**Hand-over after the visit to a regional grid operator**

They want an outdoor vacuum circuit breaker for three-phase 10 kV overhead branches, with a controller on the same pole. It switches load, clears faults and recloses without a crew. Volume is 2,000 sets a year. Works cost should stay below €1,800 a set.

**Ratings:** 12 kV, 630 A, 50 Hz; 20 kA breaking, 50 kA peak making; 42 kV power-frequency and 75 kV impulse withstand, to IEC 62271-100. At least 125 mm of air from live parts to earth, and 300 mm of creepage over outdoor surfaces (25 mm/kV).

**Duty:** 10,000 operations, -40 to +40 °C, box to IP54. No planned visit to the pole for ten years, and nothing to top up.

**Operation**
- Most poles have no low-voltage supply.
- With the line dead, a lineman must still close and open it from the ground with a hook stick: at most 250 N a pull and six pulls to make it ready. Expect angry tugs of 500 N on the open/close control.
- Under power it must be ready to close again within 12 s.
- Its state must be readable from the ground.
- The controller needs the current in all three phases.

**Must fit**
- Phase spacing 340 mm.
- Crossarm bolts M12, 916 mm apart along the arm and 174 mm across.
- Line side: cable lug on one M12 bolt. Load side: 40 mm bar end, two M12 bolts 40 mm apart. Each terminal takes a 500 N jumper pull.
- Earth lug on M12.
- Their 19-pin control cable, M22 x 1 coupling.

**Limits without the controller:** 1,050 mm along the arm, 750 mm deep, 850 mm high. The whole set may weigh 160 kg; a small truck crane lifts it.

# The design

## What the brief loads

- **Peak current.** 50 kA tries to force the contacts apart. I aim for at least 1,500 N of closed force on each pole.
- **Dead line.** Closing energy must come from a person's arm and be stored.
- **Hook stick.** 500 N on a ring 117 mm from its shaft is 58 N m.
- **Jumpers.** 500 N on each terminal.

## Four choices that set the layout

| Question | Taken | Alternative, and why it loses |
|---|---|---|
| Where the interrupters stand | Upright, each cast into its own resin pole | One air-filled tank: six bushings to mould and seal instead of three poles, and bare live parts in damp air |
| What closes them | One spring, charged by motor or hand | Magnetic actuators: no closing by hook stick on a dead line |
| What carries the contact force | An 8 mm steel deck under a 3 mm roof | Roof and walls of 8 mm: about 20 kg more, against the deck's 6 kg |
| Control power | A voltage transformer on the line | Solar panel and battery: the battery needs replacing within ten years |

The poles stand at 340 mm on a box 880 mm long. Ring current transformers sit on the load-side terminals behind the poles. The voltage transformer stands in front on two rails, so the whole stays 656 mm deep.

## Keeping 12 kV off the box

Each interrupter has a 90 mm alumina envelope and 48 mm contacts that open 9 mm. Resin shrinks as it cures, so 2 mm of silicone lies between ceramic and epoxy. The poles' outdoor sheds are silicone too.

An epoxy push rod 188 mm long joins the live stem to the earthed drive.

The load-side terminal is 40 x 8 mm copper: 630 A / 320 mm² is 2 A/mm² clear of the bolt holes. A jumper pulls 95 mm outside the resin: 500 N x 95 mm / 427 mm³ = 111 MPa. Soft copper would bend, so the bar is hard-drawn, to yield near 250 MPa, and its inner end is brazed while the rest is kept cool.

## From one spring to three contacts

Each contact spring gives about 145 N/mm x 10 mm = 1,450 N at touch. The drive lifts 12 mm: 9 mm of gap and 3 mm of spring travel. So the force peaks at 145 x 13 = 1,885 N, and is about 1,830 N once the lever rests on its latch.

Three bell cranks, with arms of 30 and 75 mm, hang under the deck. One bar pulls them through 30 mm.

- Needed: 3 x 1,670 N x 3 mm + 420 N x 30 mm (opening spring) = 28 J.
- Stored: the closing spring runs from 520 to 1,810 N over 40 mm = 46 J, or 1.6 times the need.

A cam turns the main lever, holds it while a pawl springs up behind, then lowers it 0.6 mm onto that pawl. The cam runs clear, so the breaker can trip at once. A bought shock absorber brakes the opening stroke, and a collar round it stops the bar.

## Charging with an arm or a motor

The spring pulls on a 20 mm crank, which peaks at about 26 N m. The charging lever is 153 mm long: 26 / 0.153 = 170 N before friction. Three strokes gain 45° each and the fourth passes dead centre.

The motor drives through 18:63 teeth: 26 / 3.5 = 7.4 N m of its 10. Its pawl finds a single tooth and is lifted out just past dead centre, so the motor may coast.

The open/close rocker turns its shaft through a 10.3 mm square. 58 N m gives about 260 MPa of shear there, too much for 304 stainless, so both lever shafts are 17-4PH.

## Materials and processes

The cost aim decides the split: on the breaker, nearly all steel that the weather reaches is stainless, and most of the steel inside is plain, zinc-plated or blackened.

| Pieces | Material | Process, and what it asks |
|---|---|---|
| Box, levers, cover | Stainless 304 | Laser, fold, weld; flat parts |
| Deck, mechanism plates | S235 | Laser and fold; bearing seats bored in one set-up |
| Crank plates, main lever | S355 | Laser; pin holes reamed in line after welding |
| Cam, latches | 16MnCr5 | Laser, case harden, grind the working faces or bores |
| Camshaft | 16MnCr5 | Turn, harden, grind for needle bearings |
| Ratchets, pawls | Sintered steel | Press; 4,000 and 6,000 a year carry the tools |
| Poles, transformer bodies | Cast epoxy | Pressure gelation; one mould set serves all three poles |
| Pole sheds, caps | Silicone | Moulding |
| Envelope | Alumina | Press, fire, grind, metallise |
| Contact faces | Copper-chromium | Press and sinter |
| Stems, terminals | Copper | Turn, head, saw or bend |
| Controller bell | SMC | Compression moulding |

**Bought:** gear motor, two solenoids, shock absorber, microswitches, bearings, copper braids, 24 V supply, sockets, breather, fasteners.

## The mechanism goes in from below

1. Weld and polish the box.
2. Braze the interrupters, cushion them and cast the poles.
3. Fit the rocker's shaft, then lift the deck in with its cranks; bolt the poles down through roof and deck.
4. Fit current transformers and terminals, then the other three wall shafts.
5. Raise the bench-built mechanism onto two dowels and six M8 screws.
6. Hook the closing spring on slack and draw it up with its eye bolt. Fit bar and opening spring; set gap and contact travel.
7. Fit levers and bottom cover, then the voltage transformer. The controller is a separate unit.

## Check against the brief

| Target | Verdict |
|---|---|
| Ratings, IEC 62271-100 | To be tested |
| 125 mm of air to earth | Met: 188 mm, beside the push rod |
| 300 mm outdoor creepage | Met: about 330 mm, over a current transformer and its lead sleeve |
| 10,000 operations; ten years unvisited | To be tested; no insulating gas or oil, and no battery |
| -40 to +40 °C, IP54 | To be tested |
| Works without a local supply | Transformer gives 220 V, 500 VA; the 24 V supply delivers 108 W; to be tested |
| 250 N, six pulls | Met by calculation: four pulls, about 190 N with friction estimated |
| 500 N tug | To be tested; the rocker strip is estimated to yield near 640 N |
| Ready within 12 s | Met at rated speed: at most 547° at 51°/s = 10.7 s; to be timed at -40 °C, where grease drags |
| State readable from the ground | Two pointers on painted dials; to be tried on a pole |
| Three phase currents | Met: one transformer a phase |
| 500 N on terminals | Load-side copper holds: 111 MPa against about 250; the resin and the upper terminal's single-bolt joint are to be tested, and the joint's grip worked out against a sideways pull: 500 N x 69 mm = 35 N m |
| Phase spacing, bolts, terminals, earth, plug | Met: poles at 340 mm; M12 slots 916 x 174 mm apart; one M12 hole on the line side, two 40 mm apart in a 40 mm bar on the load side; M12 earth boss; 19-pin socket, M22 x 1 |
| 1,050 x 750 x 850 mm | Met: 951 x 656 x 759 mm, over cap grip, cover screws and terminals; 1,016 mm long with both carrying handles swung out |
| 160 kg | 128 kg estimated; to be weighed; three lifting eyes take the crane's sling |
| €1,800 | Not costed: a priced parts list is needed before release; served by flat laser parts, plain steel inside, shared pole moulds and pressed ratchets |

**Weak spots and limits**
- The push rod has only about 225 mm of creepage and relies on the pole staying dry inside. A withstand test with dew on the rod must show whether it needs deeper ribs.
- The foot slots take M12 and nothing larger.
- Bare terminals are guarded only by mounting height. This stays open: the operator has yet to state that height, or insulating covers must be added.
- Service is from below, with the line dead and the springs discharged.

**Missed, and needed before release:** the breaker can't be padlocked open. A latch holds it closed, a spring holds it open, and a switch on the controller cuts remote working. A line could still be closed onto people working on it, so the closing latch must be lockable against rocker and solenoid alike.

That latch lies behind the wall and the mechanism's front plate, and its hook reaches only 3 mm past the middle of the roller it holds. Still to be worked out is a sealed bolt through the wall that stops the latch well within those 3 mm, though wall and mechanism never line up exactly. It must not stay half in, and must take the padlock outside, clear of the rocker. The model doesn't have it yet. Even with it, an open breaker won't count as isolation, for a vacuum gap can fail unseen: crews must always isolate and earth the line elsewhere.

design.py (build123d, millimetres) builds the pieces and their assembly, and ends with product, the parts list, where each made piece names the folder of its shop programs. Its other words: bodies: what moves as one, the first standing still; joins: how the copies of a body hold; joints: a tree, each at 0 in the pose drawn; stops: copies that meet at the end of a range; loops: pins that close a linkage; couples: gears, screws, belts and cables; followers: pushed along until they touch; springs: their two ends; cables: drawn only; order: each copy with the way it comes from, and how far; show: about six seconds of the product at work; stands: false if it is held, hung or bolted down; mounted: what a wall, door or bench holds; yearly: how many are made in a year; spec: the ratings, loads, sizes and flows of such a product; drives: what moves each axis; tools: tool points with their payload; harnesses: wires and cables with their ends, holds and runs, cut to length; fills: oil, gas, sand, potting or vacuum in a vessel, not drawn. Part 1 of 8:

FILE: design.py
"""Outdoor 12 kV, 630 A vacuum circuit breaker with voltage transformer and controller; drawn open and discharged."""

import functools
import math

from build123d import *


def polar(radius, angle, about=(0, 0)):
    return (about[0] + radius * math.cos(math.radians(angle)), about[1] + radius * math.sin(math.radians(angle)))


def heading(a, b):
    return math.degrees(math.atan2(b[1] - a[1], b[0] - a[0]))


def swung(point, angle, about=(0, 0)):
    """A point of a lever, with the lever turned by angle and its pivot laid on about."""
    return polar(math.hypot(*point), heading((0, 0), point) + angle, about)


def corner_angle(a, b, across):
    """The angle of a triangle between its sides a and b."""
    return math.degrees(math.acos((a ** 2 + b ** 2 - across ** 2) / (2 * a * b)))


def round_post(spring, neck):
    """How far past a post's middle the wire of a spring's hook lies."""
    return (neck + spring[1]) / 2


def through_hole(spring, hole, t):
    """The same for a hole in a plate of thickness t."""
    outside, wire = spring[:2]
    inside = outside / 2 - wire
    return (wire - hole) / 2 + inside - math.sqrt(inside ** 2 - t ** 2 / 4)


# Sizes are in the box's own frame: x along the box from the socket end, y from the lever side to the back.
# Places on the lever side are (x, z); a name in _Y is the y of a piece's rear face.
BOX = Location((0, 0, 0), (0, 0, 90))
RUN, CUT_PLAY, TIGHT, FLOAT, STRETCH = 0.05, 0.2, 0.03, 0.25, 0.97  # play in a reamed and in a cut hole, interference, end float; a rubber bore over its seat
MOULD_DRAFT, FORGE_DRAFT, CAST_FILLET, QUENCH_R = 0.6, 3, 1.5, 0.5
DRAFT = math.tan(math.radians(MOULD_DRAFT))
CLEAR = {2.5: 3, 3: 3.4, 4: 4.5, 5: 5.5, 6: 6.6, 8: 9, 10: 11, 12: 13.5}
PITCHES = {2.5: 0.45, 3: 0.5, 4: 0.7, 5: 0.8, 6: 1, 8: 1.25, 10: 1.5, 12: 1.75, 20: 2.5}

# ---- Bought units: opening buffer, charging motor, display, ring lug, microswitch, terminal strip, power supply, blind rivet
DAMPER_D = 20  # body thread
DAMPER_PITCH = 1.5  # its pitch
DAMPER_L = 79  # body length
DAMPER_STROKE = 12.5  # stroke
DAMPER_ROD = 6.3  # rod diameter
DAMPER_CAP = 15  # button diameter
DAMPER_CH = 7  # button height

DRIVE_D = 56  # gearbox diameter
DRIVE_MOTOR = 52  # motor diameter
DRIVE_GEAR = 61.5  # gearbox length, longer with each stage
DRIVE_CAN = 92  # motor length behind it
DRIVE_SHAFT = 12  # shaft diameter
DRIVE_FLAT = 11  # shaft thickness at the flat
DRIVE_CUT = 25  # length of the flat
DRIVE_E = 32  # shaft length from the front face
DRIVE_BOSS = 32  # centring boss diameter
DRIVE_BH = 4  # centring boss height
DRIVE_PCD = 44  # bolt circle
DRIVE_N = 4  # tapped holes
DRIVE_MS = 5  # thread of the holes
DRIVE_DEEP = 10  # depth of the holes

LCD_W = 93  # width of the board
LCD_H = 70  # height of the board
LCD_PCB = 1.6  # thickness of the board
LCD_HX = 88  # screw holes, apart along x
LCD_HY = 65  # screw holes, apart along y
LCD_HOLE = 3  # screw hole
LCD_BEZEL_W = 83  # metal frame, width
LCD_BEZEL_H = 50  # metal frame, height
LCD_FRONT = 7.6  # metal frame's face over the board
LCD_VIEW_W = 72  # viewing area, width
LCD_VIEW_H = 40  # viewing area, height
LCD_CELL_W = 66.5  # field of dots, width
LCD_CELL_H = 33.2  # field of dots, height
LCD_PINS = 20  # holes in the pin row, 2.54 apart
LCD_PIN_X = -40.0  # pin 1, from the middle
LCD_PIN_Y = 32.5  # pin row, from the middle
LCD_BACK = 3.6  # depth behind the board's front face

CRIMP_HOLE = 6.4  # hole in the ring
CRIMP_B = 12  # ring's outer diameter
CRIMP_T = 0.8  # ring thickness
CRIMP_F = 11  # from the stud's axis to the sleeve
CRIMP_H = 10.5  # sleeve length
CRIMP_BARREL = 4.0  # barrel's outer diameter; its bore is BARREL - 2 T
CRIMP_BARRELL = 4.8  # barrel length
CRIMP_SLEEVE = 4.9  # sleeve diameter before crimping

V3_L = 27.8  # body length
V3_H = 15.9  # body height
V3_T = 10.3  # body thickness
V3_HOLE = 3.1  # mounting holes
V3_HX = 22.2  # holes' distance along the body
V3_HY = 10.3  # holes' distance across the body
V3_PLUNGER = 6.3  # plunger's place along the body, from its middle
V3_FREE = 10.75  # plunger's top above the body's middle, free
V3_TAB = 4.8  # width of the push-on terminals
V3_TAB_T = 0.5  # terminals' thickness
V3_TAB_L = 8  # terminals' length

STRIP_POLES = 6  # poles
STRIP_PITCH = 10  # pitch
STRIP_L = 78  # length over the fixing flanges
STRIP_W = 19  # width, along the wires
STRIP_H = 15.5  # height
STRIP_HOLE = 3.4  # fixing hole in each flange
STRIP_FIXING = 70  # fixing holes, centre to centre: the heads stay 4.5 clear of the tubes, behind the wall
STRIP_FLANGE = 3  # thickness of the flanges
STRIP_TUBE = 5.4  # brass tube diameter
STRIP_BORE = 3.5  # wire hole
STRIP_SCREW = 3  # clamp screw thread
STRIP_HEAD = 4.8  # clamp screw's head, slotted, held in its shaft
STRIP_SY = 4.8  # screws from the middle, along the wires

PSU_L = 129  # length
PSU_W = 97  # width
PSU_H = 30  # height
PSU_HOLES = [(s * 52.5, t * 38.5) for s in (-1, 1) for t in (-1, 1)]  # threaded holes in the base
PSU_SCREW_IN = 3  # how deep a screw may enter the base
PSU_ENDS = 7  # screw terminals: L, N, earth, two minus, two plus
PSU_PITCH = 9.5  # terminals, centre to centre
PSU_SIDE = -12.25  # middle of the terminals
PSU_SEAT = 17  # their height
PSU_STEP = 17  # length of the terminals' end
PSU_VENTS = (12, 10)  # ventilation holes along and across

BLIND_RIVET_D = 2.4  # body diameter
BLIND_RIVET_GRIP = 3  # the stack that it is set in: rating plate and bracket
BLIND_RIVET_HEAD = 5  # head diameter
BLIND_RIVET_RIM = 0.35  # thickness of the head's rim, over the sheet
BLIND_RIVET_CROWN = 1  # height of the head over the sheet
BLIND_RIVET_SINK = 0  # depth of the 120 degree countersink, 0 for a dome head
BLIND_RIVET_BULB = 3.5  # diameter of the set blind end
BLIND_RIVET_MANDREL = 1.55  # mandrel diameter
BLIND_RIVET_HOLE = 2.5  # its hole

# ---- Box
BOX_L, BOX_W, BOX_TOP, SHEET = 880, 230, 215, 3
FRONT, BACK, END, ROOF = -BOX_W / 2, BOX_W / 2, BOX_L / 2, BOX_TOP - SHEET
SKIRT_OUT, SKIRT_TOP, SKIRT_KNEE, SKIRT_Z = 7, 75, 62, 29
END_LIP, END_LIP_Z = 4, 95  # the end plates stand out behind the hood, down to a step
FOOT, FOOT_SLOT, FOOT_SLOT_OUT, FOOT_SLOT_PITCH = 30, (22, 14), 18, 174  # M12 bolts to the crossarm
RIM_Z, RIM_T, RIM_W, RIM_SCREW_IN, COVER_T = 42, 6, 14, 8, 3
GASKET_T, GASKET_W, GASKET_STOP = 3, 16, (6.2, 8, 2)  # foam, squeezed by a third down to the stop ring round each screw
RIM_SIZE, RIM_MID = (BOX_L - 2 * SHEET, BOX_W + SKIRT_OUT - 2 * SHEET), -SKIRT_OUT / 2
COVER_PITCH, COVER_END_PITCH = 190, 100
BREATHER_AT, BREATHER_D = (330, 60), 12
COVER_SCREWS = [(k * COVER_PITCH, s * (RIM_SIZE[1] / 2 - RIM_SCREW_IN)) for s in (-1, 1) for k in range(-2, 3)] + [(s * (RIM_SIZE[0] / 2 - RIM_SCREW_IN), t * COVER_END_PITCH / 2) for s in (-1, 1) for t in (-1, 1)]
LUG_X, LUG_W, LUG_H, LUG_HOLE, LUG_T, LUG_INSET = 168, 34, 42, 17, 4, 6
HANDLE_Z, HANDLE_D, HANDLE_W, HANDLE_DROP, HANDLE_R = 196, 8, 110, 56, 13
SLEEVE_D, SLEEVE_L, SLEEVE_FROM, HANDLE_BORE, HANDLE_REACH = 16, 32, 66, 8.5, 92
HANDLE_LINE = [(0, -HANDLE_REACH, 0), (0, -HANDLE_W / 2, 0), (0, -HANDLE_W / 2, -HANDLE_DROP), (0, HANDLE_W / 2, -HANDLE_DROP), (0, HANDLE_W / 2, 0), (0, HANDLE_REACH, 0)]
SOCKET_AT, SOCKET_D, SOCKET_L, SEAT_D, SEAT_T, SOCKET_CAP_D, SOCKET_CAP_T, SOCKET_SCREW_R = (-8, 76), 24, 14, 54, 5, 52, 10, 19.5
SOCKET_SEAL, SOCKET_GROOVE = (SOCKET_D, 1.5), (2.1, 1.15)
WELL_D, WELL_BORE, WELL_DEPTH, WELL_FLOOR = 34, 30.1, 4, 5  # the seat runs on through the wall; only the socket's flange is sunk in it, so the plug's coupling nut stands free
SOCKET_CORNER, CAP_ROOM = 3, (24, 8.5)  # flange and well are hexagons with round corners; the cap's hollow over the coupling thread
SOCKET_FLANGE, SOCKET_BARREL, SOCKET_KEY = (30, 2.5), (22, 12), (2.5, 1.5)  # across, high: coupling thread M22 x 1; its keyway, wide and deep
CAP_PIN_AT, CAP_PIN_D, CAP_PIN_L, CAP_PIN_SEAT, CAP_PIN_COLLAR = (-18, 5), 8, 26, 6, (12, 3)
CAP_SCREWS = [polar(SOCKET_SCREW_R, 90 + 120 * k) for k in range(3)]
EARTH_AT, EARTH_BOSS_D, EARTH_BOSS_L, EARTH_TAP, EARTH_TAG_T = (419, 46), 20, 20, 17, 1
RATING_AT, RATING_SIZE, RATING_BRACKET = (293, 161), (120, 64, 1.5), (126, 64, 10)
RATING_RIVETS = [(s * 55, t * 27) for s in (-1, 1) for t in (-1, 1)]
STATE_PLATE, STATE_PLATE_Z = (113, 33, 10), 92  # long, high, standing off the wall
POSITION_PLATE, POSITION_PLATE_Z, PLATE_SHEET = (119, 66, 24), 179, 1.5

# ---- Shafts through the front wall, levers and pointers
CAM_AT, ROCKER_AT, STATE_AT, POSITION_AT = (-125, 140), (-288, 160), (-168, 161), (139, 109)
WALL_SHAFTS = [ROCKER_AT, STATE_AT, CAM_AT, POSITION_AT]
FLANGE_D, FLANGE_T, FLANGE_SPIGOT, FLANGE_IN, FLANGE_SCREW_R = 45, 7, 22, 10, 17
FLANGE_SEAL, FLANGE_GROOVE = (19, 1.5), (19.6, 2)  # O-ring on the spigot; its groove's floor and width
DOUBLER_T, DOUBLER_W = 6, 76  # behind the flanges
FLANGE_SCREWS = [polar(FLANGE_SCREW_R, 60 + 120 * k) for k in range(3)]
STUB_D, STUB_SQUARE, STUB_THREAD, STUB_RELIEF, LEVER_COLLAR, POINTER_SEAT, POINTER_FLATS, POINTER_TAP = 14, 10.5, 11, (7.7, 2.5), (24, 6), 8, 6, 8
STUB_IN, STUB_CLIP_Y, STUB_SEAL_Y = FRONT + FLANGE_IN + FLOAT, FRONT - FLANGE_T - FLOAT, FRONT - 1
COLLAR_D, WELD_SEAT = 18, 10  # inside the wall
RING_D, RING_WIRE = 62, 5
ROCKER_Y, ROCKER_T, ROCKER_H, ROCKER_SET, ROCKER_HUB, ROCKER_KNEE, ROCKER_REACH, ROCKER_SWING = -147, 5, 35, 23, 19, 39, 117, 18  # the bends keep two thicknesses from the square
LEVER_Y, LEVER_T, LEVER_W, LEVER_REACH, LEVER_ANGLE, LEVER_SWING = -162, 4, 32, 153, 24, 52
POINTER_T, STATE_POINTER_Y, STATE_POINTER, STATE_SWING = 2, -135, (72, 13, 6.5), 38  # length, hub radius, half width at the tip
POSITION_POINTER_Y, POSITION_POINTER, POSITION_SWING = -147, (74, 14, 3), 60

# ---- Poles
PITCH, POLE_Y = 340, -15
POLE_XS = [-PITCH, 0, PITCH]
BASE_R, BASE_TOP, NECK_R, NECK_FROM, BORE_R = 80, 260, 46.5, 272, 32
COLLAR_R, COLLAR_FROM, SEAM, COLLAR_TOP, BARREL_R, BARREL_FROM, POLE_TOP = 75, 449, 463, 505, 59.5, 519, 702
COLLAR_RIB = (22, 10)  # under the collar at both sides: high and out from the neck, thick
SKIN, SHED_TIP, SHED_RISE, SHED_ROOT = 3, 3, 5, 3
LOWER_SKIN, LOWER_SHEDS = (286, 404), [(298 + 23 * k, (70, 65.5)[k % 2]) for k in range(5)]  # height, radius
UPPER_SKIN, UPPER_SHEDS = (528, 688), [(540 + 23 * k, r) for k, r in enumerate((73.5, 73.5, 77.5, 73.5, 77.5, 73.5, 77.5))]
POLE_BOLTS = [polar(60, 45 + 90 * k) for k in range(4)]
COLLAR_BOLTS = [polar(61, -90 + 72 * k) for k in range(5)]
BASE_SEAL, BASE_GROOVE = (145, 3), (4, 2.3)  # O-ring bore and cord; groove width and depth; it runs outside the bolts
COLLAR_SEAL, COLLAR_GROOVE = (104, 2), (2.7, 1.5)  # the same between support and housing, inside the bolts
BOSS_Z, BOSS_D, BOSS_SPLIT, BOSS_RIB_D, SPIGOT_D = 474, 82, 80, 92, 62
BAR_W, BAR_T, BAR_EDGE, BAR_HOLE_END, BAR_HOLE_PITCH = 40, 8, 1, 20, 40  # bar end 40
LOWER_BAR_FROM, LOWER_BAR_TO, LOWER_BAR_Z = 38, 288, 482
BAR_HOLES = [(0, LOWER_BAR_TO - LOWER_BAR_FROM - BAR_HOLE_END - k * BAR_HOLE_PITCH) for k in range(2)]
PALM_Z, PALM_BACK, PALM_KNEE, PALM_L, PALM_ANGLE, PALM_BEND = 725, 18, 24, 69, 22, 12
PALM_EYE = Location((0, *polar(PALM_L - BAR_HOLE_END, 180 - PALM_ANGLE, (-PALM_KNEE, BAR_T / 2))), (-PALM_ANGLE, 0, 0))
CAP_SIZE, CAP_BOSS, CAP_WALL = (43, 64, 39), (30, 9), 1.5
INSERTS = {4: (7, 11), 6: (10, 16), 8: (14, 22), 10: (18, 26), 12: (20, 32), 20: (26, 19)}  # thread: outside, length

# ---- Interrupter and the parts under it
GAP, WIPE = 9, 3
BOTTLE_FROM, BOTTLE_TO, END_CUP_H, END_CUP_T, END_CUP_R, END_CUP_HOLE = 524, 680, 16, 1.5, 43, 30
CERAMIC_R, CERAMIC_BORE_R, LEDGE_Z, LEDGE_R, LEDGE_H = 45, 39.5, 604, 34.3, 5
CUSHION_T, CUSHION_FROM = 2, BOTTLE_FROM + 5
SHIELD_RS, SHIELD_FROM, SHIELD_TO, SHIELD_T = (33.5, 37.5), 562, 642, 1  # middle of the wall under and over the ledge: 9 and 13 clear of the contacts
CONTACT_Z, CONTACT_D, DISC_T, CUP_H, CUP_WALL, CUP_SPIGOT, SPIGOT_L, PROP_D = 622, 48, 4, 20, 7, 14, 9, 18
PROP_H, PROP_VENT, PROP_FOOT = CUP_H - CUP_WALL, 3, (25, 2)
CUP_SLOTS, CUP_SLOT_ANGLE, CUP_SLOT_W, CUP_SLOT_L, CUP_SAW = 6, 30, 1.5, 22, 63
CUP_SAW_AT = (-2, CUP_SAW / 2 - CUP_SLOT_L)
FIXED_STEM_D, POST_D, STEM_D, STEM_HEAD_D, STEM_FROM, STEM_TAP, STEM_FLATS = 25, 36, 22, 32, 474, 28, 19
STEM_CONE, STEM_STUD, STEM_STUD_IN = (18, 13), 70, 24  # the taper's small end and length
FIXED_FROM, STEM_HEAD_TO = CONTACT_Z + DISC_T + CUP_H - SPIGOT_L, CONTACT_Z - GAP - DISC_T - CUP_H
BELLOWS_OD, BELLOWS_ID, BELLOWS_FROM, BELLOWS_TO = 43, 31, BOTTLE_FROM + END_CUP_T, 573
HOOD_R, HOOD_H, GUIDE_FLANGE, GUIDE_L, GUIDE_BEAD, GUIDE_ROOT, GUIDE_WALL = 24.5, 18, (32, 3, 6), 22, (0.4, 3), 0.5, 2.8  # the flange is square: side, thickness, corner
STEM_FLATS_L = BOTTLE_FROM + GUIDE_L + 4 - STEM_FROM
CHAMBER_R, SEAT_Z, SEAT_RING, SEAT_LEG, SEAT_LAND = 50, 510, (76, 14), (44, 14), (66, 4)  # the interrupter stands on the land
SEAT_DROP = SEAT_Z - LOWER_BAR_Z - BAR_T / 2
LINK_W, LINK_T, LINK_LOOP, LINK_BEND, LINK_END, LINK_PAD = 40, 8, 36, 14, 17, 72  # both ends are pressed solid, the upper one into a wide pad
LINK_SCREWS = [(s * 28, t * 8) for s in (-1, 1) for t in (-1, 1)]
CLAMP_D, CLAMP_DRAW, CONE_WASHERS = 34, 1, {6: (6.4, 14, 1.5)}  # the stem ends so far inside its clamp; DIN 6796, pressed flat
LINK_Z, STEM_NUT, CLAMP_WASHER = STEM_FROM - CLAMP_DRAW - LINK_T, 10.8, (13, 37, 3)
DISC_SPRING, DISC_CONE, CLAMP_DISCS = (12.2, 25, 1.5), 0.14, 2  # DIN 2093 A, nested, their cone of 0.55 pressed down to this: 5.9 kN
DISCS_Z = LINK_Z - CLAMP_WASHER[2]
ROD_FROM, ROD_TO, ROD_D, ROD_RIBS = 260, DISCS_Z - CLAMP_DISCS * DISC_SPRING[2] - DISC_CONE - STEM_NUT, 32, [(310 + 30 * k, 22) for k in range(4)]
POT_D, POT_BORE, POT_FROM, POT_FLOOR, POT_THREAD, POT_PITCH, POT_RELIEF, POT_RING_H = 42, 32, 150, 10, 36, 1.5, 3, 10
EYE_SHANK, EYE_RELIEF = 38, (9.4, 3)
TOMMY_HOLES, TOMMY_D, TOMMY_DEPTH = 8, 5, 10  # a tommy bar turns the cup on its eye's M12 shank to set the wipe, 0.22 from hole to hole
EYE_SLOT, SPANNER_HOLES, SPANNER_HOLE = 1.6, [(-13, 0), (13, 0)], (4, 5)
CONTACT_SPRING, CONTACT_SPRING_FREE = (30.7, 6, 68, 6), 78  # outside, wire, fitted length, coils
ROD_FOOT_D, ROD_FOOT_HEAD, ROD_FOOT_PILOT, ROD_FOOT_FLATS, ROD_FOOT_THREAD = 16, 6, 20, (13, 6), (ROD_FROM - 9, ROD_FROM + 22)
ROD_FOOT_Z = POT_FROM + POT_FLOOR + CONTACT_SPRING[2]
POT_RING_Z = ROD_FOOT_Z + ROD_FOOT_HEAD

# ---- Current transformers
CT_D, CT_L, CT_FROM = 153, 66, 92
CT_MID, CT_TO = CT_FROM + CT_L / 2, CT_FROM + CT_L
CT_CORE, CT_WINDING_T = (46, 64, 40), 4  # inner and outer radius, strip width
CT_SEAT, CT_NIPPLE, LEAD_BORE = 78, (14, 12), 9
RETAINER_D, RETAINER_T, RETAINER_SCREWS = 78, 4, [(-11, -15), (11, -15)]
STALK_FROM, STALK_R, STALK_TOP_R, STALK_SHEDS = 244, 11.5, 14, [(253 + 23 * k, 22) for k in range(6)]
CONDUIT_D, CONDUIT_WALL, CONDUIT_FROM, CONDUIT_TO = 16, 1.5, 196, 268
ELBOW_Z, ELBOW_TOP, ELBOW_W, ELBOW_FACE, ELBOW_THREAD = 184, 205, 20, 24, 16  # gland M16
ELBOW_SEAL, ELBOW_GROOVE = (ELBOW_THREAD, 1.5), (2.1, 1.15)

# ---- Deck, cranks and bar
DECK_T, DECK_END, DECK_HALF = 8, 400, 57
DECK_Z = ROOF - DECK_T
POT_GUIDE_D, POT_GUIDE_L, POT_GUIDE_FLANGE, POT_GUIDE_ROOT = 49, 15, 72, 0.8
PIVOT_Z, CRANK_SHORT, CRANK_LONG, CRANK_BOSS = 130, 30, 75, 16
SWING = 2 * math.degrees(math.asin((GAP + WIPE) / 2 / CRANK_SHORT))
ROD_EYE, BAR_EYE = polar(CRANK_SHORT, 180 + SWING / 2), polar(CRANK_LONG, -90 + SWING / 2)
PIVOTS = [(x - ROD_EYE[0], PIVOT_Z) for x in POLE_XS]
PIN_D, PIN_HEAD, PIN_RELIEF, EYE_R, ARM_T, TIE_T, TIE_H = 12, (16, 2.5), (10.9, 1.1), 11.5, 5, 10, 25
ARM_GAP = TIE_T + 1
ARM_YS = [POLE_Y - ARM_GAP / 2, POLE_Y + ARM_GAP / 2 + ARM_T]
HUB_D, HUB_BORE, HUB_L, CRANK_BUSH_L, ARM_SHOULDER, CHEEK_T, CHEEK_R = 22, 14, 26, 12, 3, 6, 13
CHEEK_YS = [POLE_Y - HUB_L / 2 - FLOAT, POLE_Y + HUB_L / 2 + FLOAT + CHEEK_T]
LINK_GRIP, PIVOT_GRIP = ARM_GAP + 2 * ARM_T, HUB_L + 2 * (FLOAT + CHEEK_T)
TIE_Z = PIVOT_Z + BAR_EYE[1]
FORK_PIN = (POSITION_AT[0] + BAR_EYE[0], POSITION_AT[1] - BAR_EYE[0] / math.tan(math.radians(POSITION_SWING / 2)))
FORK_Y, FORK_T, FORK_L, FORK_PIN_D, FORK_PIN_L, FORK_PIN_THREAD = -41, 4, 38, 7, 38, 10
OPENING_HOOK, OPENING_EYE, OPENING_SPRING = (133, 119), (282, 119), (32, 4.5, 147.1, 16.25)  # outside, wire, fitted length from hook to hook, coils
EYE_BOLT, TENSION_BOLT = (8, 35, 18, 9), (10, 65, 20, 12)  # thread and hole, length, eye, its width
HANGER_X, HANGER_SIDE, HANGER_T, HANGER_FROM = 296, 50, 6, 72
BUFFER_X, BUFFER_Z, BUFFER_STROKE, BUFFER_NOSE, BUFFER_COLLAR = 246, 88, DAMPER_STROKE - 1, DAMPER_CH + 4, (25, 24)

# ---- Spring mechanism
MAIN_AT, LATCH_AT, TRIP_AT, HOOK_AT = (-213, PIVOT_Z), (-262, 180), (-262, 100), (-194, 166)
TIE_EYES = [(x + BAR_EYE[0], TIE_Z) for x, _ in [*PIVOTS, MAIN_AT]]
PLATE_T, PLATE_TOP, FRONT_PLATE_Y, BACK_PLATE_Y, PLATE_FLANGE = 5, 193, -58, 13, 34
FRONT_FACE, BACK_INSIDE = FRONT_PLATE_Y - PLATE_T, BACK_PLATE_Y - PLATE_T
FRONT_FLANGES, BACK_FLANGES = [(-246, -200), (-90, -62)], [(-246, -72)]  # from x to x, clear of the trip latch's bushes
FRAME_BOLTS = [(x, -84) for x in (-234, -212, -76)] + [(x, 33) for x in (-234, -212, -90)]
FRAME_DOWELS, FRAME_DOWEL = [(x, 33) for x in (-190, -112)], (6, 16)
PILLARS, PILLAR_D, PILLAR_SPIGOT, PILLAR_SCREW, PILLAR_TAP = [(-67, 181), (-107, 80), (-262, 80)], 14, (10, 4), 6, 16
BUSHES = {10: (16, 8, 22), 12: (18, 12, 24), 20: (26, 15, 32)}  # bore: outside, length, flange
BUSH_FLANGE, SPINDLE_BUSH_L = 3, 20
NEEDLES, RACE_PLAY = {12: (16, 10), 20: (26, 12)}, 0.005  # drawn cups, bore: outside, width; their raceways are ground to h5
NEEDLE_BOSS, BOSS_FLANGE = (34, BUSHES[20][1] - BUSH_FLANGE, 38), 2  # the camshaft's housing: outside, length under its flange, flange
SHAFT_D, SHAFT_FLATS, JOURNAL_D, JOURNAL_FLATS = 25, 21, 20, 15
SHOULDERS = {d: (FRONT_FACE - BUSH_FLANGE + BUSHES[d][1] + FLOAT, BACK_PLATE_Y + BUSH_FLANGE - BUSHES[d][1] - FLOAT) for d in BUSHES}
THRUST_WASHER, THRUST_CHAMFER = (20.1, 32, 2), 0.6  # between each shoulder of the camshaft and its housing
CAM_SHOULDERS = (SHOULDERS[20][0] + THRUST_WASHER[2], SHOULDERS[20][1] - THRUST_WASHER[2])
MODULE, GEAR_TEETH, PINION_TEETH, GEAR_T, GEAR_BORE, MOTOR_ANGLE, PINION_HUB, BACKLASH = 2, 63, 18, 10, 23, -28, (24, 10), 0.15
MOTOR_AT = polar(MODULE * (GEAR_TEETH + PINION_TEETH) / 2, MOTOR_ANGLE, CAM_AT)
MOTOR_SCREWS = [polar(DRIVE_PCD / 2, 45 + 90 * k) for k in range(DRIVE_N)]
GEAR_Y = FRONT_FACE - BOSS_FLANGE - FLOAT
RATCHET_R, RATCHET_ROOT, RATCHET_PITCH, RATCHET_T, ECCENTRIC_T = 30, 26, 15, 6, 8
RATCHET_TEETH, RATCHET_FIRST, RATCHET_LASH = 21, 240, 0.6  # three teeth are left uncut: with the spring charged, the hand pawl slides on that land
MOTOR_RATCHET_Y, HOLD_RATCHET_Y = GEAR_Y - GEAR_T - FLOAT, 25
HAND_RATCHET_Y = MOTOR_RATCHET_Y - RATCHET_T - ECCENTRIC_T
RATCHET_YS = [HAND_RATCHET_Y, MOTOR_RATCHET_Y, HOLD_RATCHET_Y]
PAWL_T, PAWL_PIVOT, PAWL_EAR, PAWL_EAR_T, PAWL_POST, PAWL_SPRING = 5, (30, 27), (43, 27), 2, (43, 2), (5, 0.5, 26.2, 19.25)  # seen with the tooth's face along +x
PAWL_PIN, PAWL_PIN_HEAD, PAWL_BORE, PAWL_BOSS = (8, 17), (11, 2), 8.2, (14, 11)
PAWL_ANGLES, PAWL_YS = [45, 30, 75], [y - (RATCHET_T - PAWL_T) / 2 for y in RATCHET_YS]
ARM_BOSS_L, ARM_PIN_L = PAWL_YS[0] - PAWL_T - FLOAT - STUB_IN, PAWL_YS[0] + FLOAT - STUB_IN
UNCOUPLED, CHARGED, RISE_FROM, RISE_TO, DWELL_TO, EASE_TO = 187, 190, 195, 325, 329, 342  # camshaft angles; from 183 the spring turns it on by itself
PAWL_TAIL, PAWL_TAIL_R, PAWL_LIFT = (-8, 26), 3, 7.5  # from the pivot; so far turned, the nose is out of its tooth
LIFTER_REACH, LIFTER_HEAD, LIFTER_NECK, LIFTER_SEAT = 72, 30, 11, 8  # its head stands in front of the gear, in the way of the motor pawl's tail
LIFTED_TAIL = swung(swung(PAWL_TAIL, PAWL_LIFT, PAWL_PIVOT), PAWL_ANGLES[1] - UNCOUPLED)
LIFTER_AT = polar(LIFTER_REACH, heading((0, 0), LIFTED_TAIL) - corner_angle(LIFTER_REACH, math.hypot(*LIFTED_TAIL), LIFTER_HEAD / 2 + PAWL_TAIL_R), CAM_AT)
CAM_T, CAM_BASE, CAM_ROLLER_D, ROLLER_ARM, ROLLER_ANGLE = 10, 19, 24, 75, -13.5
CATCH_ROLLER_D, CATCH_ARM = 18, 55
ROLLER_EYE, CATCH_EYE = polar(ROLLER_ARM, ROLLER_ANGLE), polar(CATCH_ARM, 90 + SWING / 2)
LATCH_T, LATCH_SWING, LATCH_SLOPE, LATCH_SHAFT_D, LATCH_CHEEK_T, LATCH_END_R = 6, 14, 14, 14, 5, 5
LATCH_EAR, LATCH_PIN, LATCH_REACH, LATCH_PLAY = (-18, 0), (6, -24), 79, 0.8  # from the trip latch's pivot; the tail bites 1.6 on the trip shaft, and is reset so far clear of it
LATCH_HORN, LATCH_KNEE = swung((-15, DECK_Z - LATCH_AT[1] - LATCH_END_R), LATCH_SWING), (MAIN_AT[0] - LATCH_AT[0] - (SHAFT_D + ARM_SHOULDER) / 2 - LATCH_END_R, MAIN_AT[1] - LATCH_AT[1])  # its stops on deck and main shaft
LATCH_CHEEK_YS, LATCH_SEAT = [POLE_Y - LATCH_T / 2, POLE_Y + LATCH_T / 2 + LATCH_CHEEK_T], [POLE_Y + s * (LATCH_T / 2 + LATCH_CHEEK_T) for s in (-1, 1)]
TRIP_SHAFT_D, TRIP_STOCK, TRIP_GROUND_Y, TRIP_BOSS, TRIP_GATE, TRIP_NOTCH = 12, 0.45, -32, (18, 12), 8.2, (14, 3)  # the notch: long, corner radius
TRIP_SPRING_Y, TRIP_TILT, TRIP_SWING, TRIP_ARM = -1, 4, 24, polar(20, 102.5)
CROSS_PIN_L, CROSS_PIN_ARM = 40, 17  # through the trip shaft: the spring pulls on one end, and the other rests on a stop pin
CATCH_HELD = swung(CATCH_EYE, -SWING, (MAIN_AT[0] - LATCH_AT[0], MAIN_AT[1] - LATCH_AT[1]))  # the roller with the lever on the cam's dwell, from the trip latch's pivot
CATCH_L, CATCH_W, CATCH_T, CATCH_HUB, CATCH_HEEL, CATCH_HEEL_R = 34.4, 9, 5, 7, (0, 11), 4  # the pawl on the trip latch
CATCH_OVERRUN, CATCH_OFFSET = 0.6, 1  # the cam carries the roller so far past the pawl's face; it bears so far over the pawl's middle, and so keeps the heel down
LATCHED = SWING - math.degrees(CATCH_OVERRUN / CATCH_ARM / math.cos(math.radians(LATCH_SLOPE + SWING / 2)))
CATCH_PIVOT, CATCH_FREE = swung((-CATCH_ROLLER_D / 2 - CATCH_OVERRUN - CATCH_L, -CATCH_OFFSET), LATCH_SLOPE, CATCH_HELD), swung(CATCH_EYE, 0, (MAIN_AT[0] - LATCH_AT[0], MAIN_AT[1] - LATCH_AT[1]))
CATCH_DUCKED = heading(CATCH_PIVOT, CATCH_FREE) - math.degrees(math.asin((CATCH_ROLLER_D + CATCH_W) / 2 / math.dist(CATCH_PIVOT, CATCH_FREE)))  # under the open lever's roller
LATCH_HUB = math.hypot(*swung(CATCH_HEEL, LATCH_SLOPE, CATCH_PIVOT)) - CATCH_HEEL_R
CATCH_SPRING, CATCH_SPRING_FREE, CATCH_SPRING_X, CATCH_TAB = (9, 1, 12.5, 7), 21.5, 14, 3
CATCH_SEATS = [swung((CATCH_SPRING_X, -CATCH_W / 2 - drop), CATCH_DUCKED, CATCH_PIVOT) for drop in (CATCH_SPRING[2], 0)]  # on the latch, under the pawl
FINGER_Y, FINGER_T, FINGER_R = -41, 6, 4
FINGER_MID = FINGER_Y - FINGER_T / 2
ROCKER_FINGERS, ROCKER_DOG, ROCKER_POST_WAY = [polar(26, -25), polar(46, -90)], (-36, 9), -78
SPINDLE_ARM_Y, SPINDLE_FLATS, SPINDLE_ARM_R, SPINDLE_EAR = STUB_IN + 16, 9, 5, (22, 0)
SPINDLE_TIP_Y, COUPLING_Y = SPINDLE_ARM_Y - FINGER_T - 3, SPINDLE_ARM_Y - FINGER_T / 2
HOOK_SWING, HOOK_THROW, HOOK_ROLLER_D, HOOK_BITE, HOOK_EAR, HOOK_LEG, HOOK_LEG_R, HOOK_STOP, HOOK_STUD_D = 9, 26, 14, 3, (22, 12), (4, -64), 5, (-30, 9), 10
HOOK_FACE = CAM_AT[0] - HOOK_AT[0] + HOOK_ROLLER_D / 2
BLOCK_AT, BLOCK_SWING, BLOCK_PLAY = (-155, HOOK_AT[1] + HOOK_LEG[1]), 20, 0.5  # the closing interlock
BLOCK_TAIL, BLOCK_EAR = polar(50, -90 - BLOCK_SWING), polar(17, -40)
FORK_PINS, LATCH_STUDS = [FORK_PIN, (BLOCK_AT[0] - FINGER_R - FORK_PIN_D / 2, TIE_Z)], [HOOK_AT, BLOCK_AT]
LATCH_ARM_Y, LATCH_ARM_T = -34.5, 6
THROW, CRANK_HUB, CRANK_NOSE, CRANK_GATE, CRANK_T, CRANK_PIN_D, CRANK_PIN_ROOT = 20, 19, 12, 18, 12, 15, 0.8
CLOSING_Y, CLOSING_EYE, CLOSING_SPRING = 65, (-347, 172), (47, 7.5, 217, 16.25)
SPRING_LUG_X, SPRING_LUG_W, SPRING_LUG_T = CLOSING_EYE[0] - 25, 40, 10
SHEAVE_D, SHEAVE_ROOT, SHEAVE_GROOVE = 30, 18, 8  # carries the closing spring's hook round the crank pin
CRANK_SHOULDER_Y, CRANK_CLIP_Y = CLOSING_Y - CRANK_BUSH_L / 2 - FLOAT, CLOSING_Y + CRANK_BUSH_L / 2 + FLOAT + 1
CRANK_ANGLE = heading(CAM_AT, CLOSING_EYE)
CRANK_PIN_AT, CRANK_Y = polar(THROW, CRANK_ANGLE, CAM_AT), HOLD_RATCHET_Y + CRANK_T
ECCENTRIC_Y, ECCENTRIC_THROW, FEELER_T = MOTOR_RATCHET_Y - RATCHET_T, 9, 3
FEELER_Y = HAND_RATCHET_Y + 1.5 + FEELER_T
FEELER_TIP, FEELER_EAR = polar(32, -14), polar(25, 185)
CHARGE_ARM_T, WELD_CHAMFER, LEVER_STOP, STOP_SLOT, CHARGE_EAR, LEVER_SPRING = 5, 3, polar(30, -110), 9, polar(44, -55), (10, 1.2, 69, 31.25)
LEVER_STOPS = [swung(LEVER_STOP, 0, at) for at in (CAM_AT, ROCKER_AT)]
RETURN_SPRING, HOOK_WRAP, HOOK_HOLE, SPRING_EYE, POST_PIN_D, STOP_PIN_D = (10, 1, 47, 16.25), 180, 3, 9, 4, 8
SHORT_POST, MIDDLE_POST, POST_NECK, POST_FOOT = (16, 14), (22, 19), (2.8, 1.5), 8  # length and place of the neck; its diameter and width
HOLDING_SPRING, HOLDING_HOLE, STOUT_PIN_D, STOUT_NECK, LONG_POST, ROCKER_POST = (13, 1.8, 62, 13.25), 4, 6, (4, 2.2), (32, 28), (16, 13)  # the same for the springs of trip latch and rocker coupling
SOLENOID, SOLENOID_COIL_R, SOLENOID_AXIS, SOLENOID_STROKE, SOLENOID_RUN, SOLENOID_HOLES, SOLENOID_NOSE, PLUNGER_D = (44, 28, 26), 10.8, 14, 6, 1.5, 20, 2, 12  # closing
SOLENOID_AT = (HOOK_AT[0] + HOOK_LEG[0] - HOOK_LEG_R - SOLENOID_RUN - SOLENOID_NOSE - SOLENOID[0] / 2, HOOK_AT[1] + HOOK_LEG[1])
TRIP_COIL, TRIP_STROKE, TRIP_NOSE_D, TRIP_PLUNGER_D, TRIP_SCREWS, TRIP_TAP = (42, 56), 8, 6, 20, [polar(15, s * 70) for s in (-1, 1)], 6
TRIP_PUSH, TRIP_COIL_Y, COIL_BRACKET, COIL_BRACKET_X = 14, -53, (28, 44, 5), -321  # the plunger runs 2 free, and strikes a horn so far over the trip shaft
TRIP_COIL_AT = (COIL_BRACKET_X - COIL_BRACKET[2], TRIP_AT[1] + TRIP_PUSH + TRIP_NOSE_D / 2)
TRIP_NOSE_L = TRIP_AT[0] + (TRIP_PUSH * math.sin(math.radians(TRIP_SWING)) - FINGER_R) / math.cos(math.radians(TRIP_SWING)) - TRIP_STROKE - TRIP_COIL_AT[0]
SHAFTS_FROM, SHAFTS_TO = FRONT_FACE - BUSH_FLANGE, BACK_PLATE_Y + BUSH_FLANGE
CAM_CLIP_YS = [HAND_RATCHET_Y - RATCHET_T, LATCH_ARM_Y - LATCH_ARM_T, POLE_Y + CAM_T / 2 + 1.2, CRANK_Y + 1.2]
RACE_YS = (FRONT_FACE - BOSS_FLANGE, BACK_PLATE_Y + BOSS_FLANGE)
CAMSHAFT_FROM, CAMSHAFT_TO, SPINDLE_CLIP_Y = CAM_CLIP_YS[0] - 2.7, CAM_CLIP_YS[3] + 2, FRONT_PLATE_Y + BUSH_FLANGE - SPINDLE_BUSH_L - FLOAT
CAMSHAFT_SEATS = [(JOURNAL_FLATS, JOURNAL_D, CAMSHAFT_FROM, MOTOR_RATCHET_Y), (SHAFT_FLATS, SHAFT_D, CAM_SHOULDERS[0], LATCH_ARM_Y),  # across, on this diameter, from, to
                  (SHAFT_FLATS, SHAFT_D, POLE_Y - CAM_T / 2, CAM_SHOULDERS[1]), (JOURNAL_FLATS, JOURNAL_D, HOLD_RATCHET_Y - RATCHET_T, CAMSHAFT_TO)]
CAMSHAFT_FLATS = [(flats, d, a - CAMSHAFT_FROM - QUENCH_R, b - CAMSHAFT_FROM + QUENCH_R) for flats, d, a, b in CAMSHAFT_SEATS]  # along the shaft, with their round run-outs
HOOK_ROLLER_AT = polar(HOOK_THROW, 90 + CHARGED, CAM_AT)
PAWL_PIVOTS, PAWL_EARS, PAWL_POSTS = ([swung(p, a, CAM_AT) for a in PAWL_ANGLES] for p in (PAWL_PIVOT, PAWL_EAR, PAWL_POST))
HOOK_STOP_AT, TRIP_COCKED = swung(HOOK_STOP, 0, HOOK_AT), TRIP_TILT + TRIP_SWING
TRIP_STOP_AT = swung((-CROSS_PIN_ARM, -(POST_PIN_D + STOP_PIN_D) / 2), TRIP_COCKED, TRIP_AT)
# Return springs of rocker fingers, closing latch, trip shaft, feeler and interlock: the hook on the lever, the way to the post, and y
RETURNS = [(swung(ROCKER_FINGERS[1], 0, ROCKER_AT), -90, FINGER_MID), (swung(HOOK_EAR, 0, HOOK_AT), -82, FINGER_MID), (polar(CROSS_PIN_ARM, TRIP_COCKED, TRIP_AT), 90 + TRIP_COCKED, TRIP_SPRING_Y),
           (swung(FEELER_EAR, 0, STATE_AT), 90, FEELER_Y - FEELER_T / 2), (swung(BLOCK_EAR, BLOCK_SWING, BLOCK_AT), -80, FINGER_MID)]
RETURN_SEAT, LEVER_SEAT, PAWL_SEAT = (round_post(spring, POST_NECK[0]) for spring in (RETURN_SPRING, LEVER_SPRING, PAWL_SPRING))
RETURN_GRIPS = [through_hole(RETURN_SPRING, HOOK_HOLE, t) if t else RETURN_SEAT for t in (FINGER_T, FINGER_T, None, FEELER_T, FINGER_T)]  # the trip shaft's hangs on a post
RETURN_POSTS = [polar(RETURN_SPRING[2] - RETURN_SEAT - grip, way, hook) for (hook, way, _), grip in zip(RETURNS, RETURN_GRIPS)]
PLATE_POSTS, TRIP_POST, FEELER_POST = RETURN_POSTS[:2] + RETURN_POSTS[4:], RETURN_POSTS[2], RETURN_POSTS[3]
HOLDING_SEAT, HOLDING_HOOKS, HOLDING_YS = round_post(HOLDING_SPRING, STOUT_NECK[0]), [swung(LATCH_EAR, 0, LATCH_AT), swung(SPINDLE_EAR, 0, ROCKER_AT)], [POLE_Y, COUPLING_Y]
HOLDING_POSTS = [polar(HOLDING_SPRING[2] - HOLDING_SEAT - through_hole(HOLDING_SPRING, HOLDING_HOLE, t), way, hook) for hook, t, way in zip(HOLDING_HOOKS, (LATCH_T, FINGER_T), (-90, ROCKER_POST_WAY))]
LEVER_HOOK, LEVER_SPRING_Y = swung(CHARGE_EAR, 0, CAM_AT), STUB_IN + CHARGE_ARM_T / 2
LEVER_POST = polar(LEVER_SPRING[2] - LEVER_SEAT - through_hole(LEVER_SPRING, HOOK_HOLE, CHARGE_ARM_T), -15, LEVER_HOOK)

# ---- Switches and ties of the control wiring
LIMIT_ANGLE, LIMIT_PEAK, LIMIT_PRESS, LIMIT_SPACER = -120, CHARGED + 7, 2.1, (3.2, 8, 10)  # the spring crank's lobe cuts the motor as its pawl is lifted
LIMIT_AT = swung((-V3_PLUNGER, LIMIT_PRESS - V3_FREE - THROW - CRANK_NOSE), LIMIT_ANGLE + 90, CAM_AT)
AUX_ANGLE, AUX_DOWN, AUX_PRESS = heading((0, 0), BAR_EYE) + math.degrees(math.acos((CRANK_BOSS - EYE_R) / CRANK_LONG)), 40, 1.8  # pressed by the middle crank when open
AUX_AT = swung((-V3_PLUNGER - AUX_DOWN, AUX_PRESS - V3_FREE - CRANK_BOSS), AUX_ANGLE + 90, PIVOTS[1])
SIGNAL_ANGLE, SIGNAL_DOWN = 180 - AUX_ANGLE, 46  # pressed by the first crank when closed
SIGNAL_AT = swung((SIGNAL_DOWN - V3_PLUNGER, LIMIT_PRESS - V3_FREE - CRANK_BOSS), SIGNAL_ANGLE + 90, PIVOTS[0])
LIMIT_SCREWS, AUX_SCREWS, SIGNAL_SCREWS = ([swung((s * V3_HX / 2, -s * V3_HY / 2), angle + 90, at) for s in (-1, 1)] for at, angle in ((LIMIT_AT, LIMIT_ANGLE), (AUX_AT, AUX_ANGLE), (SIGNAL_AT, SIGNAL_ANGLE)))
SWITCH_HOLE = 4.5  # each switch is set to its cam by the play of its M3 screws
TIE_HOLE, FRONT_TIES, BACK_TIES, SLOPE_TIE, AUX_TIE = 5, [(-290, 62), (-209, 62)], [(-285, 76), (-220, 76), (-123, 76)], (-75, 144), (106, 158)
STUD_FLANGE, BRIDGE = 0.6, (32, 8, 4, 1, 18, 0.5)  # a weld stud's foot; a tie bridge: long, wide, high, thick, span, bend radius
TRUNK_Z, TRUNK_TIES, CHEEK_TIE, DECK_TIE = 152, (285, 170, 50, -75, -190, -305), (40, 160), (115, 25)
STRIP_AT, STRIP_SCREWS = (-390, 108), [(s * STRIP_FIXING / 2, 0) for s in (-1, 1)]
STRIP_FOOT = (86, 16, 14, 2)  # the bridge that carries the strip
PROTECTOR, PROTECTOR_FOOT, PROTECTOR_AT, PROTECTOR_HOLES = (44, 30, 20), (68, 3), (30, 130), [(-28, 0), (28, 0)]  # inside the socket's end plate, at (y, z)
BOND_STUDS = [(62, 96), (-45, 100)]  # earth the current transformers' star point and the socket's middle pin

# ---- Voltage transformer
VT_X, VT_Y = 170, -279
RAIL_SECTION, RAIL_PITCH, RAIL_FROM, RAIL_TO, RAIL_BOLT_YS = (40, 25, 2), 76, -314, 102, (-90, 82)
SHELF_Z, SHELF = BOX_TOP + RAIL_SECTION[1], (220, 150, 4)
SHELF_EAR = 114  # behind the transformer's middle: the third lifting eye
VT_Z = SHELF_Z + SHELF[2]
VT_BASE, VT_CASE, VT_CASE_TOP, VT_CASE_R, VT_CASE_EDGE = (230, 150, 48), (284, 114, 256), 236, 76, 48
VT_AXIS, DRUM_R, DRUM_HALF, DRUM_END, VT_BLENDS = 176, 98, 69, (46, 97), (7, 4)  # blends round the drum, and at the bushings and the base
VT_BOLTS = [(s * 85, t * 50) for s in (-1, 1) for t in (-1, 1)]
VT_CORE, VT_BUILD, VT_WINDOW_R = (230, 174, 56), 40, 5
CORE_PAD_T, CORE_PAD_EDGE = 3, 5
CORE_FOOT_D, CORE_FOOT_FLANGE, CORE_FOOT_H = 22, 40, VT_AXIS + VT_BUILD / 2 - VT_CORE[1]
VT_FORMER_BORE, VT_FORMER, VT_SECONDARY, VT_BARRIER, VT_PRIMARY = 39, (41, 124), (48, 124), (58, 124), (78, 116)  # outer radius, length
VT_SPLIT = 8  # resin between the primary's two sections
SPLAY, SPLAY_Z, BUSHING_R, BUSHING_ROOT, BUSHING_TOP = 26, 123, 28.5, (35, 120), 352
BUSHING_SHEDS = [(181 + 17.5 * k, (36, 46)[k % 2]) for k in range(9)]
VT_STUD = (swung((VT_PRIMARY[1] / 2, VT_AXIS + VT_PRIMARY[0] - SPLAY_Z), SPLAY)[1], 394)  # from the last layer of each section
VT_STUD_D, VT_STUD_SEAT, LUG_GAP = 16, 378, 1
BOOT_FROM, BOOT_SKIRT_R, BOOT_STEP, BOOT_R, BOOT_TOP, BOOT_WALL = 327.5, 52.5, (33, 358), 25, 407, 2.5
SPOUT_Z, SPOUT_L, SPOUT_RS, BOOT_TAB, BOOT_TURNS = 381, 87, (19.5, 17), (66, 337), (-15, 228)
VT_BOX, VT_BOX_Z, VT_BOX_FRONT, VT_RECESS = (120, 60), 33, 98, (92, 44, 22)  # the terminal box's face, and the room behind it
VT_HOOD_T, VT_HOOD_OUT, VT_HOOD_EDGE = 7, 4, 3  # its rim, over the cover and at both sides
VT_COVER, VT_COVER_SCREWS = (118, 58, 1.5), [(s * 53, t * 20) for s in (-1, 1) for t in (-1, 1)]
VT_GASKET_T, VT_GASKET_STOP = 1.5, (4.2, 6, 1)
VT_TERMINAL_XS, VT_TERMINAL_UP, VT_GROMMET_XS, GROMMET_D, EARTH_LEAD_D = (-36, 8.5, 30), 13, (-30, 30), 14, 3
VT_LEAD_D, VT_LEAD_R, VT_LEADS = 3, 5, [(-76, VT_TERMINAL_XS[0]), (76, VT_TERMINAL_XS[2])]  # start and finish: the x where each runs down, and its terminal
VT_FUSE, VT_FUSE_TAG = (14, 30), 11  # bolted from the start's terminal to the middle one, which is the outlet

# ---- Loose leads of the voltage transformer
LINE_LEAD = [(80, 391), (117, 398), (142, 408), (162, 405), (171, 389), (165, 371), (147, 361), (120, 363), (68, 374), (54, 369)]  # out along the spout, up the bushing
EARTH_LEAD_Y, EARTH_LEAD_Z = VT_Y - VT_BOX_FRONT + VT_RECESS[2] / 2, 264
COIL_X, COIL_R, COIL_TOP, COIL_PITCH, COIL_TURNS = 255, 8, 218, 8, 8
CRIMP_AT, CRIMP_ANGLE = (239, 92), 58

# ---- Controller
CONTROLLER_AT, CONTROLLER_TILT = (609, -260), 8
BELL_R, BELL_WALL, BELL_SKIRT, BELL_WAIST_R, BELL_CROWN_R, BELL_L = 167, 4.5, (162, 102), 131, 110, 350

PANEL_DEPTH, PANEL_T, PANEL_R, LEDGE_IN = 60, 3, 158, 153
PANEL_SCREWS = [polar(145, -90 + 72 * k) for k in range(5)]
KEEL_W, KEEL_RIB, KEEL_DROP, KEEL_BOLT_DEPTH = 24, 8, 182, 17
PAD_DEPTH, PAD_SIZE, PAD_SLOPE, GUSSET_T = 160, (58, 6, 60), 5, 12
BRACKET, BRACKET_T, BRACKET_AHEAD = (62, 13, 200), 2, 54  # wide, high, long
BRACKET_BOLTS = [(s * 20, t * 17) for s in (-1, 1) for t in (-1, 1)]
PANEL_SOCKETS, PANEL_SOCKET_D, PANEL_SOCKET_FLANGE, PANEL_SOCKET_L, PANEL_SOCKET_HOLE = [(-57, 43), (57, 43)], 38, (46, 3), 16, 34
SOCKET_SCREWS = [(s * 18.5, t * 18.5) for s in (-1, 1) for t in (-1, 1)]
INLET_PINS, INLET_PIN_D, INLET_WELL = [polar(8, a) for a in (-30, 210, 90)], 3, 11  # line, neutral and earth, shrouded by the shell
NAME_PLATE, NAME_PLATE_AT, FUSE_AT, SWITCH_AT, PANEL_HOLE = (92, 46, 0.8), (-3, 97), (-14, 45), (13, 45), 12
DISPLAY_AT, DISPLAY_SCREWS = (36, -25), [(s * LCD_HX / 2, t * LCD_HY / 2) for s in (-1, 1) for t in (-1, 1)]
WINDOW = (LCD_BEZEL_W + 8, LCD_BEZEL_H + 8, 1)  # keeps the weather out of the display's opening
LAMPS, LAMP_D, LAMP_L = [(x, -11 - 18 * k) for x in (-70, -49) for k in range(4)], 8, 18
KEYPAD_AT, KEYPAD, KEY_PITCH, KEYPAD_SLOT = (DISPLAY_AT[0], -65), (78, 15, 0.8), 14.5, (14, 4)
SOCKET_CORE_D, SOCKET_IN, SWITCH_OUT, SWITCH_IN, FUSE_IN = 31, 14, 15, 22, 26
BOARD, BOARD_R, BOARD_AT, BOARD_GAP, TRAY_GAP = (160, 112, 1.6), 8, (0, -32), 40, 55
BOARD_POSTS = [(s * (BOARD[0] / 2 - BOARD_R), t * (BOARD[1] / 2 - BOARD_R)) for s in (-1, 1) for t in (-1, 1)]
BOARD_PROPS = [(-32, y) for _, y in BOARD_POSTS[:2]]  # between the relay board's terminals, and between its capacitors
BOARD_HOLES = BOARD_POSTS + BOARD_PROPS
TRAY_T, TRAY_TIE, PANEL_EARTH = 2, (-58, -90), (-100, 55)

# ---- Standard parts
HEXAGON = {3: (5.5, 2, 2.4), 6: (10, 4, 5.2), 8: (13, 5.3, 6.8), 10: (16, 6.4, 8.4), 12: (18, 7.5, 10.8), 14: (21, 8.8, 12.8), 16: (24, 10, 14.8), 20: (30, 12.5, 18)}  # across flats, head, nut
SUNK_HEAD = 2.24  # diameters across a countersunk head, ISO 10642
SOCKET_HEADS = {6: (10, 5), 8: (13, 6)}
PAN_HEADS = {2.5: (5, 2.1), 3: (5.6, 2.4), 4: (8, 3.1), 6: (12, 4.6)}
WASHERS = {3: (3.2, 7, 0.5), 4: (4.3, 9, 0.8), 6: (6.4, 12, 1.6), 8: (8.4, 16, 1.6), 10: (10.5, 20, 2), 12: (13, 24, 2.5), 20: (21, 37, 3)}
SPRING_WASHERS = {4: (4.1, 7.6, 0.9), 6: (6.1, 11.8, 1.6), 8: (8.1, 14.8, 2), 10: (10.2, 18.1, 2.2), 12: (12.2, 21.1, 2.5)}
LOCKED = {d: WASHERS[d][2] + SPRING_WASHERS[d][2] for d in SPRING_WASHERS}  # a plain washer with a spring washer on it
CIRCLIPS = {10: (9.6, 1, 1.8, 3.3), 12: (11.5, 1, 1.8, 3.3), 14: (13.4, 1, 2.1, 3.5), 20: (19, 1.2, 2.6, 4), 25: (23.9, 1.2, 3, 4.4)}  # groove, thickness, width, lug
BONDED_ID, BONDED_WEB, BONDED_OD, BONDED_T, BONDED_LIP = 10.7, 12.6, 16, 1.5, 0.2  # bonded seal M10: inside the lip, inside and outside the ring; thickness; the lip's rise

_tilt, _slope = math.radians(CONTROLLER_TILT), math.radians(CONTROLLER_TILT - PAD_SLOPE)
CONTROLLER_Z = (KEEL_DROP + WASHERS[20][2] + HEXAGON[20][1]) * math.cos(_tilt) + (KEEL_BOLT_DEPTH + HEXAGON[20][0] / 2) * math.sin(_tilt)
PAD_HEIGHT = BRACKET[1] * math.cos(_slope) + (BRACKET[2] - BRACKET_AHEAD) * math.sin(_slope)
PAD = Location((0, (PAD_HEIGHT + PAD_DEPTH * math.sin(_tilt) - CONTROLLER_Z) / math.cos(_tilt), -PAD_DEPTH), (PAD_SLOPE, 0, 0))
KEEL = Location((0, -KEEL_DROP, -KEEL_BOLT_DEPTH), (-90, 0, 0))

OVER, TO_BACK, TO_FRONT = (180, 0, 0), (-90, 0, 0), (90, 0, 0)
UP, DOWN = (Align.CENTER, Align.CENTER, Align.MIN), (Align.CENTER, Align.CENTER, Align.MAX)


# ======== Sketches that several pieces share


def outline(points):
    """A polygon; a corner with a third number is rounded by it."""
    with BuildSketch() as sketch:
        Polygon(*[p[:2] for p in points], align=None)
        for p in points:
            if len(p) > 2:
                fillet(sketch.vertices().sort_by_distance((*p[:2], 0))[0], p[2])
    return sketch.sketch


def section(points, base=0):
    """Half a round piece as (radius, height), to revolve about Z; base is the height of its origin."""
    return Plane.XZ * outline([(p[0], p[1] - base, *p[2:]) for p in points])
